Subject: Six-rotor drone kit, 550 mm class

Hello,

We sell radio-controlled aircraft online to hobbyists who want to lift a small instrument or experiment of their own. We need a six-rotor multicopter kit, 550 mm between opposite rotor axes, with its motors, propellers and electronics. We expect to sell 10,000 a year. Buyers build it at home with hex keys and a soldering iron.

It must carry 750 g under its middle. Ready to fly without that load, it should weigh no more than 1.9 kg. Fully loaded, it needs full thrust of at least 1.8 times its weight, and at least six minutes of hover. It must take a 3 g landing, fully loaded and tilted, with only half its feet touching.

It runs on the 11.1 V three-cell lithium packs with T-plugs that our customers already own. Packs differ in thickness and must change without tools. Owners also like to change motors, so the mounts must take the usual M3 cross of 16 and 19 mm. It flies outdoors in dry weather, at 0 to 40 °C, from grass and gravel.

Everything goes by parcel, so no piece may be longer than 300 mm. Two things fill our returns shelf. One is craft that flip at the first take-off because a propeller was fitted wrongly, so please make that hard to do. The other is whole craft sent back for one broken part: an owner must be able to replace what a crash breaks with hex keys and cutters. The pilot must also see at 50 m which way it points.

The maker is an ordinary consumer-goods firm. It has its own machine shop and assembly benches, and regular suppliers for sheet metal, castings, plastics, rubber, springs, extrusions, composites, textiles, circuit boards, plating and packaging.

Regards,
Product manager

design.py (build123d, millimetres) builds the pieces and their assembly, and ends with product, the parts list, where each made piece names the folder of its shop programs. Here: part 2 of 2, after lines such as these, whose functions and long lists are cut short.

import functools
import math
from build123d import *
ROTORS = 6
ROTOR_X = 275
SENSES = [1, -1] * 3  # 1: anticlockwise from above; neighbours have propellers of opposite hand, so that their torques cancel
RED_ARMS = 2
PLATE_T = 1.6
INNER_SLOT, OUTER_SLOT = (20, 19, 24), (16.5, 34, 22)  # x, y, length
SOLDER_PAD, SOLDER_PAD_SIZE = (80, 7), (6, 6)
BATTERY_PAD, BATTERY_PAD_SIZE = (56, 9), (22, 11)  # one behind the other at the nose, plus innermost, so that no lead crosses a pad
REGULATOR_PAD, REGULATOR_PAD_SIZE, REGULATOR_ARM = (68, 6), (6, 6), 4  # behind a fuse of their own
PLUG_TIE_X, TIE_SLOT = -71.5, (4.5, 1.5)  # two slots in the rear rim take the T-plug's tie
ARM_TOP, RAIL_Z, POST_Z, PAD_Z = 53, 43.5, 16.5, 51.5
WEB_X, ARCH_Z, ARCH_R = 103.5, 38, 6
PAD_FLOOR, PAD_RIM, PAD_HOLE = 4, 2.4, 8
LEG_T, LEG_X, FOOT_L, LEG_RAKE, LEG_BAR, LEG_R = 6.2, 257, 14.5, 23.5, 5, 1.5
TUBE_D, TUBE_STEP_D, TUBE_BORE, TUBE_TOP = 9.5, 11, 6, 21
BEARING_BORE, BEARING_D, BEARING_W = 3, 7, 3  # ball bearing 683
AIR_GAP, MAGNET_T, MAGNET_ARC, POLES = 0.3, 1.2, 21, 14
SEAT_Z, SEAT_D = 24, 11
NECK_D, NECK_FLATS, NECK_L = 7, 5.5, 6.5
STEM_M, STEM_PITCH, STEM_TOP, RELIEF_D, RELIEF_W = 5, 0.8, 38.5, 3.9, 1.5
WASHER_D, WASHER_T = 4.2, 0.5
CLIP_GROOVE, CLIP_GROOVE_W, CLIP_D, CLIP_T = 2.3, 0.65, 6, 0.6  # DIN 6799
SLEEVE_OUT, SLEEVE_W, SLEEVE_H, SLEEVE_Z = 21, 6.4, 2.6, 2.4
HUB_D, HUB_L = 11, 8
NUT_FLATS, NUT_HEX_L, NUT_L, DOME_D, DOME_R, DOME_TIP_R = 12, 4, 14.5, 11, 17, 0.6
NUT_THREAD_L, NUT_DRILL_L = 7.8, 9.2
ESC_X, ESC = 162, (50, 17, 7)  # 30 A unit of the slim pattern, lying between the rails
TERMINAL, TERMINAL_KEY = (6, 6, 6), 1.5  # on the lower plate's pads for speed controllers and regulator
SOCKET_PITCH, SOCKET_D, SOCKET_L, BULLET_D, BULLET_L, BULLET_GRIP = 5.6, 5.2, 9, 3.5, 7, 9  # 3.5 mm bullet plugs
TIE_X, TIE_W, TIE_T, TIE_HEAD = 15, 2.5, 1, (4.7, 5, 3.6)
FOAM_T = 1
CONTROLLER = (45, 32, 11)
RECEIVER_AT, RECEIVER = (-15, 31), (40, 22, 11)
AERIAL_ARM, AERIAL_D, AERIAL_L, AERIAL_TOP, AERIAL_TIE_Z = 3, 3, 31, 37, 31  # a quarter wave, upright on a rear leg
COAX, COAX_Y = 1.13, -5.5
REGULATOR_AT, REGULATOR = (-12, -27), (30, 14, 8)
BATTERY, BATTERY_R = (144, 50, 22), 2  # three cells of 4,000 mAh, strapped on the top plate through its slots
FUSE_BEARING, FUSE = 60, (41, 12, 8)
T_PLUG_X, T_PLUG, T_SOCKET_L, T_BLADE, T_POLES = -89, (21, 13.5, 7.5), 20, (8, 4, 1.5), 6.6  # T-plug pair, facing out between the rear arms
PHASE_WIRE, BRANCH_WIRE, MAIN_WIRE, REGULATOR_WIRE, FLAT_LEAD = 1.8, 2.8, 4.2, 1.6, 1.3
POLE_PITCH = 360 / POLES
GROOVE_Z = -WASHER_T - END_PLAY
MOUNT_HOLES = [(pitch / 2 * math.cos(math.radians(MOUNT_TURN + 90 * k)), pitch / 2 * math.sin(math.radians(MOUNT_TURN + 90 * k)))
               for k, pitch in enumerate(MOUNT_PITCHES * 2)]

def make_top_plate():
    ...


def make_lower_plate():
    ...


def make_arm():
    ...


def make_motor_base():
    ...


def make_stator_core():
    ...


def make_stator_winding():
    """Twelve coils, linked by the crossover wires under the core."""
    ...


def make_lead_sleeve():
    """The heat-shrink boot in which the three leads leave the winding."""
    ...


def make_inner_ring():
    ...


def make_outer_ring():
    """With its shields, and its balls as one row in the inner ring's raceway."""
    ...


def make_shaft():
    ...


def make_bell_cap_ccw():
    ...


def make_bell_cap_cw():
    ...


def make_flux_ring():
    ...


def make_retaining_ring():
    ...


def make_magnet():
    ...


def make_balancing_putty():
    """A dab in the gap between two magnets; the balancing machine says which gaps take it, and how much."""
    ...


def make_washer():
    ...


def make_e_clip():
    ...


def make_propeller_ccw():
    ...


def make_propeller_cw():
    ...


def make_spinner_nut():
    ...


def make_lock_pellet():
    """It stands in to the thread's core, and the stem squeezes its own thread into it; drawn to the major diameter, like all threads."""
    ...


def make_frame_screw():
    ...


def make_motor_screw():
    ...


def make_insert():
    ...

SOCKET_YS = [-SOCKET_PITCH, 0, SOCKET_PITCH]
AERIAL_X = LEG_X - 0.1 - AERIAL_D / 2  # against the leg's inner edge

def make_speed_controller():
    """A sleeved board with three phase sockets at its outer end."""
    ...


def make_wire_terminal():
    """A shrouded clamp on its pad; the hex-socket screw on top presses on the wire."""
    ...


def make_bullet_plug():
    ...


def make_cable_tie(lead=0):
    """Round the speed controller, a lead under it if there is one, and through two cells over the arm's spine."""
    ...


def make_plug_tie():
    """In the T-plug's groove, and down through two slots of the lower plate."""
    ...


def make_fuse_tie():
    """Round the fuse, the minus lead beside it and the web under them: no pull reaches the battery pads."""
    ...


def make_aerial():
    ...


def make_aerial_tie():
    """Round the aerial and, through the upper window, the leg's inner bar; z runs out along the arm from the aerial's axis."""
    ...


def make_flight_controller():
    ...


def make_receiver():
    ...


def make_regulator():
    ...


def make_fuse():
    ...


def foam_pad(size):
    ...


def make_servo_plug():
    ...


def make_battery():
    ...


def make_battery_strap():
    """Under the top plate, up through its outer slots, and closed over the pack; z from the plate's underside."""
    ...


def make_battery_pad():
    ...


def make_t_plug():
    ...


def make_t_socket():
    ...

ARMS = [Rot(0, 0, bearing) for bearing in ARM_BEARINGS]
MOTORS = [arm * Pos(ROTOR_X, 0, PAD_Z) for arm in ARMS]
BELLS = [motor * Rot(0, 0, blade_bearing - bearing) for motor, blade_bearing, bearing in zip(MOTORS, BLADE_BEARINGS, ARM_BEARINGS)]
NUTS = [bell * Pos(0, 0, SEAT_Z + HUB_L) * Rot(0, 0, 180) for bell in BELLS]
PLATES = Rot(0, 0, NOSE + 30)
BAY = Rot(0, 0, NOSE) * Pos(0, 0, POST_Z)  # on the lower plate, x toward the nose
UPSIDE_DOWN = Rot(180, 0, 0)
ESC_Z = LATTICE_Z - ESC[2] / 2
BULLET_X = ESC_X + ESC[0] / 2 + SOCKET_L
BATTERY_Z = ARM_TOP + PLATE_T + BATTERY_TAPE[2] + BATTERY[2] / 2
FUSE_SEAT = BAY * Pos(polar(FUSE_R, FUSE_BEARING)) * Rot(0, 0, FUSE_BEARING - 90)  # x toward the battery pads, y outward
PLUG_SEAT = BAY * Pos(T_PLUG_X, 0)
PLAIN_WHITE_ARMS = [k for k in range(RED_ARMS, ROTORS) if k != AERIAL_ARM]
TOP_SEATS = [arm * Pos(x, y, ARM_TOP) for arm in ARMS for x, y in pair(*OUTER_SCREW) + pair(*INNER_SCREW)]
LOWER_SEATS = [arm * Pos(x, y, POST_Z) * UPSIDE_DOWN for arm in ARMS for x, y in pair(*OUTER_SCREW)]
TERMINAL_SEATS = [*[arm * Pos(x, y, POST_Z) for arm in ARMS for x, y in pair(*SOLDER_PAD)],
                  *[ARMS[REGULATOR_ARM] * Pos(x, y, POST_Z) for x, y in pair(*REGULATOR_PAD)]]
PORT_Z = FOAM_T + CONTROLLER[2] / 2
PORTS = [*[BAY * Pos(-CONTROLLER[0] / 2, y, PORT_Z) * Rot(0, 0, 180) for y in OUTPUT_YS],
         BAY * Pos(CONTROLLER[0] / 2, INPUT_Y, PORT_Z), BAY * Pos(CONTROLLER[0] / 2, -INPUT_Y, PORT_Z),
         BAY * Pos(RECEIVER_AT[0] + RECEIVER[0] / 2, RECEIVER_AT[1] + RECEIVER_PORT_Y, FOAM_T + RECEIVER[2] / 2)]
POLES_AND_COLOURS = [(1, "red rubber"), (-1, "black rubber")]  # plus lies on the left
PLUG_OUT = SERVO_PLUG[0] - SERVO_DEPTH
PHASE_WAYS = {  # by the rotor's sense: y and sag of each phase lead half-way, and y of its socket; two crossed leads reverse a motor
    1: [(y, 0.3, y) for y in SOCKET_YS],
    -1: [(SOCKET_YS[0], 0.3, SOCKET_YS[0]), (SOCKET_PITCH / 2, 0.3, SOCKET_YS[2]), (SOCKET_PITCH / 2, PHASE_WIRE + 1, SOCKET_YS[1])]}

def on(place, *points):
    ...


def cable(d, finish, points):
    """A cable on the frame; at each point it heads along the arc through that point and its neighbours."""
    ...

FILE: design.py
def arm_wiring(k):
    """Three phase leads down through the lattice, two supply wires out between the posts, and the flat signal lead."""
    arm, lead_x, lead_z, esc_x, plug_x = ARMS[k], ROTOR_X - SLEEVE_OUT, PAD_Z + SLEEVE_Z, ESC_X - ESC[0] / 2, BULLET_X + BULLET_GRIP
    cables = []
    for y_sleeve, y_cell, y_fan, (y_half, sag, y_socket) in zip((-2, 0.4, 2.2), (-3, 2.6, 4.6), SOCKET_YS, PHASE_WAYS[SENSES[k]]):
        dive = [(0, y_sleeve, 0), (3.2, 0.4 * y_sleeve + 0.6 * y_cell, 1), (6.5, y_cell, 3.8), (10, y_cell, 8.3), (15.2, 0.8 * y_cell + 0.2 * y_fan, 12.4)]
        cables.append(cable(PHASE_WIRE, "black rubber", on(arm, *[(lead_x - run, y, lead_z - drop) for run, y, drop in dive], (plug_x + 20, y_half, ESC_Z - sag), (plug_x + 4, y_socket, ESC_Z), (plug_x, y_socket, ESC_Z))))
    down = [(esc_x, ESC_Z), (esc_x - 3, ESC_Z), (125, ESC_Z - 2), (113, 34), (WEB_X - 1.5, 24.5)]
    clamp_x, clamp_z = SOLDER_PAD[0] + TERMINAL[0] / 2, POST_Z + TERMINAL[2] / 2
    flat_z, gap_y = FLAT_LEAD / 2 + 0.2, CONTROLLER[1] / 2 + 2
    for side, colour in POLES_AND_COLOURS:
        cables.append(cable(BRANCH_WIRE, colour, on(arm, *[(x, side * 3, z) for x, z in down], (92, side * 5, clamp_z + 1.2), (clamp_x + 3, side * 6.9, clamp_z), (clamp_x, side * SOLDER_PAD[1], clamp_z))))
    inner_y, outer_y = gap_y - 0.8, gap_y + 0.8
    bay_ways = [  # of the signal leads, by rotor; the first crosses ahead of the flight controller, and runs back beside the second
        [(52, -28, flat_z), (40, -18, flat_z), (36, -4, flat_z), (34, 8, flat_z), (28, 15.3, flat_z), (18, inner_y - 0.2, flat_z), (0, inner_y, flat_z),
         (-24, inner_y, 1.5), (-32.5, inner_y, 3), (-37, 15.4, 4.6), (-38.6, 11.5, 5.8), (-36.5, 7.6, PORT_Z)],
        [(52, 28, flat_z), (38, 21.4, flat_z), (24, outer_y + 0.4, flat_z), (0, outer_y, flat_z), (-24, outer_y, 1.5), (-33, outer_y, 2.4),
         (-38.6, 16.4, 3.8), (-40.6, 10.6, 5.4), (-37.5, 5.3, PORT_Z)],
        [(-2, 72, flat_z), (-9, 59, flat_z), (-20, 49, flat_z), (-34, 45, flat_z), (-40.5, 35, flat_z), (-42.5, 22, 1.6), (-43, 10, 4), (-39, 2.6, PORT_Z - 0.3)],
        [(-57, 32, flat_z), (-48, 22, flat_z), (-45.4, 12, 1.2), (-44, 4, 3.2), (-39, -0.6, PORT_Z - 0.6)],
        [(-57, -32, flat_z), (-48, -22, flat_z), (-45.4, -14, 2), (-43.5, -8, 4.5), (-39, -4.3, PORT_Z - 0.2)],
        [(-2, -72, flat_z), (-9, -59, flat_z), (-20, -49, flat_z), (-34, -45, flat_z), (-40.5, -35, flat_z), (-42, -23, 1.6), (-41.6, -13.5, 4), (-38, -7.4, PORT_Z - 0.3)]]
    cables.append(cable(FLAT_LEAD, "orange plastic", on(arm, *[(x, 0, z) for x, z in down], (90, 0, POST_Z + 2.2), (SOLDER_PAD[0], 0, POST_Z + flat_z + 0.1))
                        + on(BAY, *bay_ways[k]) + on(PORTS[k], (PLUG_OUT + 2, 0, 0), (PLUG_OUT, 0, 0))))
    return cables


def bay_wiring():
    """The flight controller's leads to receiver and regulator, and the regulator's feed from its fused pads."""
    cables = []
    x, y, z = *REGULATOR_AT, FOAM_T + REGULATOR[2] / 2
    for pin, colour in ((1, "orange plastic"), (0, "red plastic"), (-1, "brown plastic")):  # signal, 5 V, return
        dz = pin * FLAT_LEAD
        cables.append(cable(FLAT_LEAD, colour, on(PORTS[8], (PLUG_OUT, 0, dz), (PLUG_OUT + 2, 0, dz), (PLUG_OUT + 16, -2.5, dz))
                            + on(PORTS[6], (PLUG_OUT + 7.5, 7, dz), (PLUG_OUT + 5.5, 1.8, dz), (PLUG_OUT + 1, 0, dz), (PLUG_OUT, 0, dz))))
        cables.append(cable(FLAT_LEAD, colour, on(BAY, (x + REGULATOR[0] / 2, y, z + 1 + dz), (x + REGULATOR[0], y, z + 1 + dz))
                            + on(PORTS[7], (PLUG_OUT, -15.5, dz), (PLUG_OUT + 7.5, -8, dz), (PLUG_OUT + 5.5, -2, dz), (PLUG_OUT + 1, 0, dz), (PLUG_OUT, 0, dz))))
    for side, colour in POLES_AND_COLOURS:
        pad_x, pad_y = REGULATOR_PAD[0], side * REGULATOR_PAD[1]
        clamp_x, clamp_z = pad_x - TERMINAL[0] / 2, POST_Z + TERMINAL[2] / 2
        cables.append(cable(REGULATOR_WIRE, colour, on(BAY, (x - REGULATOR[0] / 2, y - side * 2, z), (x - REGULATOR[0] / 2 - 4, y - side * 2, z))
                            + on(ARMS[REGULATOR_ARM], (pad_x - 11, pad_y + 1, POST_Z + 4), (clamp_x - 3, pad_y + 0.2, clamp_z), (clamp_x, pad_y, clamp_z))))
    return cables


def main_wiring():
    """From the pack round the top plate's rear edge to the T-socket; from the T-plug along the bay's left side to the battery pads, plus by way of the fuse."""
    cables, pole_z, fuse_z = [], T_PLUG[2] / 2, FOAM_T + FUSE[2] / 2
    for side, colour in POLES_AND_COLOURS:
        pole_y, exit_y = -side * T_POLES / 2, BATTERY[1] / 2 - 9 - side * 2.5
        cables.append(cable(MAIN_WIRE, colour, on(PLATES, (-BATTERY[0] / 2, exit_y, BATTERY_Z), (-BATTERY[0] / 2 - 3, exit_y + 0.2, BATTERY_Z))
                            + on(BAY, (-94, -24 - side * 2.6, 47), (-117, -14 - side * 2.8, 34), (-126, -5 - side * 3, 18))
                            + on(PLUG_SEAT, (-T_SOCKET_L - 12, pole_y - 1, pole_z + 4), (-T_SOCKET_L - 2, pole_y, pole_z + 0.1), (-T_SOCKET_L, pole_y, pole_z))))
    plus, minus = (on(PLUG_SEAT, (T_PLUG[0], y, pole_z), (T_PLUG[0] + 4, y + 0.55, pole_z)) for y in (-T_POLES / 2, T_POLES / 2))
    (pad_x, pad_half), pad_z, beside = BATTERY_PAD, MAIN_WIRE / 2, (FUSE[1] + MAIN_WIRE) / 2
    cables.append(cable(MAIN_WIRE, "red rubber", plus + on(BAY, (-54, 2.7, 4), (-48, 17, 4.5), (-47, 31, 4.5), (-36, 46.5, 4.5), (-15, 52.5, fuse_z))
                        + on(FUSE_SEAT, (-FUSE[0] / 2 - 3, -0.3, fuse_z), (-FUSE[0] / 2, 0, fuse_z))))
    cables.append(cable(MAIN_WIRE, "red rubber", on(FUSE_SEAT, (FUSE[0] / 2, 0, fuse_z), (FUSE[0] / 2 + 3, -0.3, fuse_z))
                        + on(BAY, (pad_x - pad_half + 2.5, 16, 3.8), (pad_x - pad_half, 0, pad_z))))
    cables.append(cable(MAIN_WIRE, "black rubber", minus + on(BAY, (-57.5, 7.7, 4), (-52.8, 18, 4.5), (-51.6, 33, 4.5), (-39, 51, 4.5), (-15, 59, fuse_z))
                        + on(FUSE_SEAT, (-FUSE[0] / 2, beside + 0.6, fuse_z), (0, beside, fuse_z), (FUSE[0] / 2, beside + 0.4, fuse_z))
                        + on(BAY, (pad_x + pad_half - 4, 20, 4), (pad_x + pad_half, 0, pad_z))))
    return cables


def aerial_lead():
    """Out between the posts, through the speed controller's ties and down the leg, 160 mm beyond the plate's copper."""
    x, y, z = RECEIVER_AT[0] - RECEIVER[0] / 2, RECEIVER_AT[1] + 4, FOAM_T + RECEIVER[2] - 2
    under = ESC_Z - (ESC[2] + COAX) / 2
    way_out = [(WEB_X, COAX_Y, 32), (122, COAX_Y, under - 1.5), *[(ESC_X + run, COAX_Y, under) for run in (-ESC[0] / 2, -TIE_X, TIE_X, ESC[0] / 2)], (220, -3, under),
               (AERIAL_X - 12, 0, AERIAL_TOP + 3.8), (AERIAL_X - 4.5, 0, AERIAL_TOP + 4.6), (AERIAL_X - 1.2, 0, AERIAL_TOP + 3.1), (AERIAL_X, 0, AERIAL_TOP)]
    return cable(COAX, "light grey plastic", on(BAY, (x, y, z), (x - 4, y + 0.2, z)) + on(ARMS[AERIAL_ARM], (75, COAX_Y, POST_Z + z + 2), *way_out))


# ---------------------------------------------------------------- copies by rotor, and their order

def copies(name, k, each=1):
    """The copies of a piece that belong to rotor k (from 0)."""
    return [f"{name}-{k * each + i + 1}" for i in range(each)]


def one(name, k):
    return f"{name}-{k + 1}"


def arm_of(k):
    return one("Red arm", k) if k < RED_ARMS else one("White arm", k - RED_ARMS)


def ties_of(k):
    if k == AERIAL_ARM:
        return copies("Aerial lead tie", 0, 2)
    return copies("Red cable tie", k, 2) if k < RED_ARMS else copies("White cable tie", PLAIN_WHITE_ARMS.index(k), 2)


def cap_of(k):
    return one("Bell cap CCW" if SENSES[k] > 0 else "Bell cap CW", k // 2)


def propeller_of(k):
    return one("Propeller CCW" if SENSES[k] > 0 else "Propeller CW", k // 2)


def lower_seats(name, k):
    return copies(name, 2 * ROTORS + k, 2)


def way(place, x=1):
    """The place's +x or -x, in the craft's frame."""
    return [round(v, 4) for v in place.x_axis.direction * x]


UP, DOWN = [0, 0, 1], [0, 0, -1]


def put(names, source, travel):
    return {"put": [names] if isinstance(names, str) else names, "from": source, "travel": travel}


def rotor_body(k):
    return [cap_of(k), *[one(name, k) for name in ("Shaft", "Flux ring", "Retaining ring", "Balancing putty", "E-clip", "Spinner nut", "Lock pellet")], propeller_of(k),
            *copies("Magnet", k, POLES), *copies("Bearing inner ring", k, 2), *copies("Washer", k, 2)]


def rotor_joins(k):
    cap = cap_of(k)
    ring, base, esc = (one(name, k) for name in ("Flux ring", "Motor base", "Speed controller"))
    return [[one("Shaft", k), cap, "press"], [one("Shaft", k), cap, "glue"],
            [cap, ring, "glue"], [one("Retaining ring", k), ring, "glue"], [one("Balancing putty", k), ring, "glue"],
            *[[magnet, ring, "glue"] for magnet in copies("Magnet", k, POLES)], [one("Stator core", k), base, "glue"],
            *[[outer, base, "press"] for outer in copies("Bearing outer ring", k, 2)], [one("E-clip", k), one("Shaft", k), "snap"],
            [one("Lock pellet", k), one("Spinner nut", k), "press"],
            *[[seat, arm_of(k), "press"] for seat in copies("Insert", k, 4) + lower_seats("Insert", k)],  # knurled, and melted in
            *[[plug, esc, "press"] for plug in copies("Bullet plug", k, 3)],  # sprung contacts, plugged by hand
            *[[tie, other, "tie"] for tie in ties_of(k) for other in (esc, arm_of(k))]]


def arm_steps(k):
    """Bell, motor and arm are built aside; the arm then goes onto the lower plate."""
    inner, outer, washers = copies("Bearing inner ring", k, 2), copies("Bearing outer ring", k, 2), copies("Washer", k, 2)
    return [
        {"group": f"bell {k + 1}", "steps": [
            {"put": [cap_of(k)]}, put(one("Shaft", k), DOWN, 15), put(one("Flux ring", k), DOWN, 30), put(copies("Magnet", k, POLES), DOWN, 25),
            put(one("Retaining ring", k), DOWN, 15),
            {"put": [one("Balancing putty", k)], "in_place": "poured"},  # the cured bell is balanced in two planes to G6.3, 0.2 g mm
            put(washers[1], DOWN, 30)]},
        {"group": f"motor {k + 1}", "steps": [
            {"put": [one("Motor base", k)]}, put([outer[0], inner[0]], DOWN, 10), put([outer[1], inner[1]], UP, 10),
            put([one(name, k) for name in ("Stator core", "Stator winding", "Lead sleeve")], UP, 25), put(f"@bell {k + 1}", UP, 30),
            put(washers[0], DOWN, 8), put(one("E-clip", k), way(BELLS[k], -1), 20)]},  # the washer is picked after gauging the gap to the groove
        {"group": f"arm {k + 1}", "steps": [
            {"put": [arm_of(k)]}, put(copies("Insert", k, 4), UP, 10), put(lower_seats("Insert", k), DOWN, 10), put(f"@motor {k + 1}", UP, 10),
            put(copies("Motor screw", k, 4), DOWN, 55), put(one("Speed controller", k), DOWN, 15), {"put": ties_of(k), "in_place": "tied"},
            put(copies("Bullet plug", k, 3), way(ARMS[k]), 10)]},
        put(f"@arm {k + 1}", UP, 20), put(lower_seats("Frame screw", k), DOWN, 10)]


def nut_steps(k):
    """The nut is tightened 0.7 N m beyond its pellet's drag: 700 N, or 14 MPa under the hub."""
    return [{"group": f"nut {k + 1}", "steps": [{"put": [one("Spinner nut", k)]}, put(one("Lock pellet", k), way(NUTS[k] * Rot(0, 0, -90)), NUT_FLATS)]},
            put(f"@nut {k + 1}", UP, 12)]


if __name__ == "__main__":
    arm_part, frame_screw, motor_screw, insert = make_arm(), make_frame_screw(), make_motor_screw(), make_insert()
    base, core, winding, sleeve = make_motor_base(), make_stator_core(), make_stator_winding(), make_lead_sleeve()
    inner_ring, outer_ring, washer, e_clip = make_inner_ring(), make_outer_ring(), make_washer(), make_e_clip()
    shaft, flux_ring, retaining_ring, magnet = make_shaft(), make_flux_ring(), make_retaining_ring(), make_magnet()
    cap_ccw, cap_cw, terminal = make_bell_cap_ccw(), make_bell_cap_cw(), make_wire_terminal()
    propeller_ccw, propeller_cw, nut, pellet = make_propeller_ccw(), make_propeller_cw(), make_spinner_nut(), make_lock_pellet()
    putty, lead_tie = make_balancing_putty(), make_cable_tie(lead=1.2 * COAX)
    esc, bullet, tie, servo_plug, strap = make_speed_controller(), make_bullet_plug(), make_cable_tie(), make_servo_plug(), make_battery_strap()
    bearing_seats = (0, TUBE_TOP - BEARING_W)
    assembly = Compound(children=[
        PLATES * Pos(0, 0, POST_Z - PLATE_T) * make_lower_plate(),  # Lower plate-1
        PLATES * Pos(0, 0, ARM_TOP) * make_top_plate(),  # Top plate-1
        *[arm * arm_part for arm in ARMS[:RED_ARMS]],  # Red arm
        *[arm * arm_part for arm in ARMS[RED_ARMS:]],  # White arm
        *[seat * insert for seat in TOP_SEATS + LOWER_SEATS],  # Insert
        *[seat * Pos(0, 0, PLATE_T) * frame_screw for seat in TOP_SEATS + LOWER_SEATS],  # Frame screw
        *[motor * Pos(x, y, -PAD_FLOOR) * UPSIDE_DOWN * motor_screw for motor in MOTORS for x, y in MOUNT_HOLES],  # Motor screw
        *[motor * base for motor in MOTORS],  # Motor base
        *[motor * core for motor in MOTORS],  # Stator core
        *[motor * winding for motor in MOTORS],  # Stator winding
        *[motor * sleeve for motor in MOTORS],  # Lead sleeve
        *[motor * Pos(0, 0, z) * outer_ring for motor in MOTORS for z in bearing_seats],  # Bearing outer ring
        *[bell * Pos(0, 0, z) * inner_ring for bell in BELLS for z in bearing_seats],  # Bearing inner ring
        *[bell * shaft for bell in BELLS],  # Shaft
        *[bell * cap_ccw for bell in BELLS[::2]],  # Bell cap CCW
        *[bell * cap_cw for bell in BELLS[1::2]],  # Bell cap CW
        *[bell * flux_ring for bell in BELLS],  # Flux ring
        *[bell * Rot(0, 0, k * POLE_PITCH - MAGNET_ARC / 2) * magnet for bell in BELLS for k in range(POLES)],  # Magnet
        *[bell * Rot(0, 0, MAGNET_ARC / 2) * putty for bell in BELLS],  # Balancing putty
        *[bell * retaining_ring for bell in BELLS],  # Retaining ring
        *[bell * Pos(0, 0, z) * washer for bell in BELLS for z in (-WASHER_T, TUBE_TOP)],  # Washer
        *[bell * Pos(0, 0, GROOVE_Z - CLIP_T) * e_clip for bell in BELLS],  # E-clip
        *[bell * Pos(0, 0, SEAT_Z) * propeller_ccw for bell in BELLS[::2]],  # Propeller CCW
        *[bell * Pos(0, 0, SEAT_Z) * propeller_cw for bell in BELLS[1::2]],  # Propeller CW
        *[seat * nut for seat in NUTS],  # Spinner nut
        *[seat * pellet for seat in NUTS],  # Lock pellet
        *[arm * Pos(ESC_X, 0, ESC_Z) * esc for arm in ARMS],  # Speed controller
        *[arm * Pos(BULLET_X, y, ESC_Z) * Rot(0, 90, 0) * bullet for arm in ARMS for y in SOCKET_YS],  # Bullet plug
        *[arm * Pos(ESC_X + x, 0, ESC_Z) * tie for arm in ARMS[:RED_ARMS] for x in (-TIE_X, TIE_X)],  # Red cable tie
        *[ARMS[k] * Pos(ESC_X + x, 0, ESC_Z) * tie for k in PLAIN_WHITE_ARMS for x in (-TIE_X, TIE_X)],  # White cable tie
        *[ARMS[AERIAL_ARM] * Pos(ESC_X + x, 0, ESC_Z) * lead_tie for x in (-TIE_X, TIE_X)],  # Aerial lead tie
        ARMS[AERIAL_ARM] * Pos(AERIAL_X, 0, AERIAL_TOP) * make_aerial(),  # Aerial-1
        ARMS[AERIAL_ARM] * Pos(AERIAL_X, 0, AERIAL_TIE_Z) * Rot(0, 90, 0) * make_aerial_tie(),  # Aerial tie-1
        *[seat * terminal for seat in TERMINAL_SEATS],  # Wire terminal
        BAY * foam_pad(CONTROLLER),  # Controller pad-1
        BAY * Pos(*RECEIVER_AT) * foam_pad(RECEIVER),  # Receiver pad-1
        BAY * Pos(*REGULATOR_AT) * foam_pad(REGULATOR),  # Regulator pad-1
        FUSE_SEAT * foam_pad(FUSE),  # Fuse pad-1
        FUSE_SEAT * Pos(0, 0, FOAM_T) * make_fuse(),  # Fuse-1
        FUSE_SEAT * make_fuse_tie(),  # Fuse tie-1
        BAY * Pos(0, 0, FOAM_T) * make_flight_controller(),  # Flight controller-1
        BAY * Pos(*RECEIVER_AT, FOAM_T) * make_receiver(),  # Receiver-1
        BAY * Pos(*REGULATOR_AT, FOAM_T) * make_regulator(),  # Regulator-1
        *[port * servo_plug for port in PORTS],  # Servo plug
        PLATES * Pos(0, 0, BATTERY_Z) * make_battery(),  # Battery-1
        PLATES * Pos(0, 0, ARM_TOP + PLATE_T) * make_battery_pad(),  # Battery pad-1
        *[PLATES * Pos(x, 0, ARM_TOP) * strap for x in (OUTER_SLOT[0], -OUTER_SLOT[0])],  # Battery strap
        PLUG_SEAT * make_t_plug(),  # T-plug-1
        PLUG_SEAT * make_t_socket(),  # T-socket-1
        BAY * Pos(PLUG_TIE_X, 0) * make_plug_tie(),  # Plug tie-1
    ])

    STATOR = "wound outrunner motor stator 2212, 12 teeth, 920 KV, 15 A, with three leads"
    T_PAIR = "T-plug pair with grooved grips, polarised, 100 A peak"
    TIE = {"bought": "cable tie 2.5 x 100, nylon, 80 N", "material": "pa66", "grams": 0.25, "flexible": True}
    stem_thread = [{"male": True, "d": STEM_M, "pitch": STEM_PITCH, "from": [0, 0, SEAT_Z + NECK_L + RELIEF_W], "to": [0, 0, STEM_TOP]}]
    nut_thread = [{"male": False, "d": STEM_M, "pitch": STEM_PITCH, "from": [0, 0, 0], "to": [0, 0, NUT_THREAD_L]}]
    taped = {"Controller pad": "Flight controller", "Receiver pad": "Receiver", "Regulator pad": "Regulator", "Fuse pad": "Fuse"}
    tied = {"Plug tie-1": ("T-plug-1", "Lower plate-1"), "Fuse tie-1": ("Fuse-1", "Lower plate-1"), "Aerial tie-1": ("Aerial-1", arm_of(AERIAL_ARM))}
    every = range(ROTORS)
    product = {
        "name": "Hexacopter 550",
        "yearly": 10000,
        "pieces": {
            "Lower plate": {"folder": "lower_plate", "material": "FR4", "finish": "#3a3a38 plastic"},  # GOLD or BLUE is printed beside each arm, for its motor's cap
            "Top plate": {"folder": "top_plate", "material": "FR4", "finish": "#3a3a38 plastic"},
            "Red arm": {"folder": "arm", "material": "PA6-GF30", "finish": "#c8141a plastic"},
            "White arm": {"folder": "arm", "material": "PA6-GF30", "finish": "#f6f4ec plastic"},
            "Motor base": {"folder": "motor_base", "material": "aluminium 6061-T6", "finish": "aluminium"},
            "Shaft": {"folder": "shaft", "material": "stainless steel 420", "finish": "stainless steel"},
            "Bell cap CCW": {"folder": "bell_cap_ccw", "material": "aluminium 7075-T6", "finish": "#c8962a anodised", "threads": stem_thread},
            "Bell cap CW": {"folder": "bell_cap_cw", "material": "aluminium 7075-T6", "finish": "#1f4fa3 anodised", "threads": stem_thread},
            "Flux ring": {"folder": "flux_ring", "material": "mild steel S235", "finish": "nickel"},
            "Retaining ring": {"folder": "retaining_ring", "material": "aluminium 6061-T6", "finish": "#3a3a38 anodised"},
            "Propeller CCW": {"folder": "propeller_ccw", "material": "PA6-GF30", "finish": "black plastic"},
            "Propeller CW": {"folder": "propeller_cw", "material": "PA6-GF30", "finish": "black plastic"},
            "Spinner nut": {"folder": "spinner_nut", "material": "aluminium 6061-T6", "finish": "aluminium", "threads": nut_thread},
            "Insert": {"bought": "INSERT M2.5x4"},
            "Frame screw": {"bought": "ISO7380 M2.5x6", "finish": "blackened steel"},
            "Motor screw": {"bought": "ISO4762 M3x8", "finish": "blackened steel"},
            "E-clip": {"bought": "DIN6799 2.3"},
            "Bearing outer ring": {"bought": "BEARING 683"},
            "Bearing inner ring": {"bought": "BEARING 683"},
            "Washer": {"bought": "brass shim washer 3 x 4.2 x 0.5", "material": "brass", "finish": "brass", "grams": 0.03},
            "Stator core": {"bought": STATOR, "material": "silicon steel", "finish": "dark green paint", "grams": 16},
            "Stator winding": {"bought": STATOR, "material": "copper", "finish": "copper", "grams": 9},
            "Lead sleeve": {"bought": STATOR, "material": "polyolefin", "finish": "black rubber", "grams": 1.5},
            "Magnet": {"bought": "neodymium arc magnet N42SH, 12 x 4.4 x 1.2", "material": "neodymium", "finish": "nickel", "grams": 0.47},
            "Speed controller": {"bought": "brushless speed controller 30 A opto, 3 to 4 cells, low-voltage cut-off, with leads", "material": "sleeved circuit board", "finish": "white plastic", "grams": 24},
            "Wire terminal": {"bought": "single-pole wire terminal 6 x 6 x 6, 20 A, shrouded, with M3 socket set screw", "material": "nylon and brass", "finish": "black plastic", "grams": 1.2},
            "Bullet plug": {"bought": "bullet plug 3.5 mm, 40 A, sleeved", "material": "brass", "finish": "black rubber", "grams": 0.7},
            "Lock pellet": {"bought": "nylon thread-locking pellet 2.1 x 2.4", "material": "nylon", "finish": "light grey plastic", "grams": 0.01},
            "Balancing putty": {"bought": "two-part filled epoxy resin for balancing", "material": "epoxy resin", "finish": "blue plastic", "grams": 0.02},
            "Red cable tie": {**TIE, "finish": "#c8141a plastic"},
            **{name: {**TIE, "finish": "#f6f4ec plastic"} for name in ("White cable tie", "Aerial lead tie", "Aerial tie")},
            **{name: {**TIE, "finish": "black plastic"} for name in ("Plug tie", "Fuse tie")},
            "Aerial": {"bought": "sleeved 2.4 GHz aerial on 250 mm of 1.13 mm coaxial lead", "material": "sleeved wire", "finish": "#f6f4ec plastic", "grams": 1},
            "Flight controller": {"bought": "flight controller 5 V 1.5 W, gyroscopes, accelerometers, barometer, six outputs", "material": "cased circuit board", "finish": "#d8402c plastic", "grams": 25},
            "Receiver": {"bought": "radio receiver 2.4 GHz, 5 V 0.3 W, serial output", "material": "cased circuit board", "finish": "black plastic", "grams": 14},
            "Regulator": {"bought": "step-down regulator with battery voltage sensing, 7 to 17 V in, 5 V 3 A out, with leads", "material": "cased circuit board", "finish": "black plastic", "grams": 12},
            "Fuse": {"bought": "in-line MIDI fuse 100 A 32 V, sleeved, with leads", "material": "sleeved fuse link", "finish": "black plastic", "grams": 10},
            **{pad: {"bought": "double-sided foam tape 1 mm", "material": "foam", "finish": "black foam", "grams": 0.3} for pad in taped},
            "Servo plug": {"bought": "servo plug, three ways at 2.54 mm, keyed", "material": "nylon", "finish": "black plastic", "grams": 0.5},
            "Battery": {"bought": "lithium polymer battery pack 3S 11.1 V 4000 mAh 30C, with leads", "material": "lithium polymer cells", "finish": "#3a3a38 plastic", "grams": 347},
            "Battery strap": {"bought": "hook-and-loop strap 16 x 250 x 1.5", "material": "fabric", "finish": "#3a3a38 fabric", "grams": 3},
            "Battery pad": {"bought": "self-adhesive hook-and-loop tape 30 x 70, one half on the plate and one on the pack", "material": "fabric", "finish": "#3a3a38 fabric", "grams": 2},
            "T-plug": {"bought": T_PAIR, "material": "nylon and brass", "finish": "dark red plastic", "grams": 2},
            "T-socket": {"bought": T_PAIR, "material": "nylon and brass", "finish": "dark red plastic", "grams": 2.5},
        },
        "bodies": {"frame": ["Lower plate-1"], **{f"rotor {k + 1}": rotor_body(k) for k in every}},
        "joins": [*[join for k in every for join in rotor_joins(k)],
                  *[[f"{pad}-1", other, "glue"] for pad, unit in taped.items() for other in (f"{unit}-1", "Lower plate-1")],
                  *[[one("Servo plug", k), "Flight controller-1", "press"] for k in range(8)], ["Servo plug-9", "Receiver-1", "press"],  # plugged onto their pins by hand
                  *[[name, "Lower plate-1", "glue"] for name in copies("Wire terminal", 0, len(TERMINAL_SEATS))],  # soldered
                  ["Battery pad-1", "Top plate-1", "glue"],
                  *[[one("Battery strap", k), other, "tie"] for k in range(2) for other in ("Battery-1", "Top plate-1")],  # closed by hook and loop
                  *[[tie, other, "tie"] for tie, others in tied.items() for other in others]],
        "joints": [{"name": f"rotor {k + 1}", "type": "hinge", "on": "frame", "moves": f"rotor {k + 1}", "at": [round(v, 3) for v in MOTORS[k].position], "axis": UP} for k in every],
        # Direct drive, 0.0104 N m an ampere, 15 A at most. At 7,800 rpm a propeller lifts 8.5 N and takes 0.136 N m, 13.6 A and 10.5 V;
        # the craft hovers at 4,400 rpm, and with its payload at 5,300.
        "drives": [{"joint": f"rotor {k + 1}", "by": [one("Stator core", k), one("Flux ring", k)], "rated": 0.11, "peak": 0.15, "speed": 7800 * 6, "brake": False} for k in every],
        # The payload hangs from the lower plate's arc slots. One deeper than 10 mm needs taller legs on the twelve lower screws.
        "tools": [{"on": "Lower plate-1", "at": [0, 0, POST_Z - PLATE_T], "payload_kg": 0.75}],
        "balances": True,
        # Main rail, 11.1 V, 90 A peak: battery (120 A), T-plug, 100 A fuse in the plus lead, two 12 AWG wires, the lower plate's pours.
        #   Each motor, 15 A peak: terminal pair, two 16 AWG wires, its 30 A speed controller, three bullet plugs and phase leads.
        #   Windings and speed controllers are all alike: two phase leads are crossed on the clockwise rotors 2, 4 and 6.
        # 5 V rail, 3 A: regulator, 1.7 A in at most, by two 22 AWG wires from its own terminals behind a 3 A fuse on the lower plate;
        #   one lead to the flight controller, and from there one to the receiver.
        # Signals: battery voltage and radio on the third cores of those leads; outputs 1 to 6 to the speed controllers of rotors 1 to 6 on six flat two-core leads.
        #   The receiver's coaxial lead runs to the aerial on rotor 4's leg.
        # The pack has no protection board: the flight controller lands the craft at low voltage, and below that the speed controllers cut off.
        # Gyroscopes, accelerometers and barometer are inside the flight controller; rotor position comes from back EMF.
        # There are no brakes, encoders or stop button: the radio disarms the motors, and pulling the T-plug cuts every drive.
        "cables": [*[lead for k in every for lead in arm_wiring(k)], *bay_wiring(), *main_wiring(), aerial_lead()],
        "order": [
            {"put": ["Lower plate-1"]},
            put(copies("Wire terminal", 0, len(TERMINAL_SEATS)), UP, 10),  # soldered on by the plate's maker
            *[step for k in every for step in arm_steps(k)],
            put([f"{pad}-1" for pad in taped], UP, 10),
            put([f"{unit}-1" for unit in taped.values()], UP, 45),
            *[put(one("Servo plug", k), way(BAY, -1), 10) for k in every],
            put(copies("Servo plug", 2, 3), way(BAY), 10),
            put("T-plug-1", UP, 45),  # the battery leads are soldered to their pads while the bay is open, and the joints sealed with silicone; the other supply wires are clamped in their terminals
            put("Aerial-1", way(ARMS[AERIAL_ARM], -1), 10),
            {"put": list(tied), "in_place": "tied"},
            put("Top plate-1", UP, 20),
            put(copies("Frame screw", 0, 4 * ROTORS), UP, 10),
            put("Battery pad-1", UP, 10),
            put([propeller_of(k) for k in every], UP, 20),  # each balanced first on a mandrel, by scraping its heavier blade
            *[step for k in every for step in nut_steps(k)],
            put("Battery-1", UP, 30),
            {"put": copies("Battery strap", 0, 2), "in_place": "threaded"},  # once only: to change the pack they are peeled open on top, and stay in their slots
            put("T-socket-1", way(BAY, -1), 20)],
        "show": [{"move": {f"rotor {k + 1}": 360 * SENSES[k] * turns[k % 2] for k in every}, "seconds": seconds, "steady": True}
                 for turns, seconds in (((1, 1), 1.2), ((5, 5), 1.8), ((10, 8), 1.8), ((11, 9), 1.2))],
        "carries": [{"on": ["Lower plate-1"], "newtons": 7.4}],
        "spec": {"grams": 1650, "volts": 11.1, "size": [None, None, PAD_Z + SEAT_Z + HUB_L + NUT_L],  # ready to fly, without payload
                 "loads": [{"on": "Propeller CCW-1", "newtons": 8.5, "way": UP},  # full thrust
                           {"on": "Red arm-1", "newtons": 24, "way": UP, "at": [0, -LEG_X - FOOT_L / 2, 0]}]},  # 2.4 kg landing at 3 g on three feet
    }
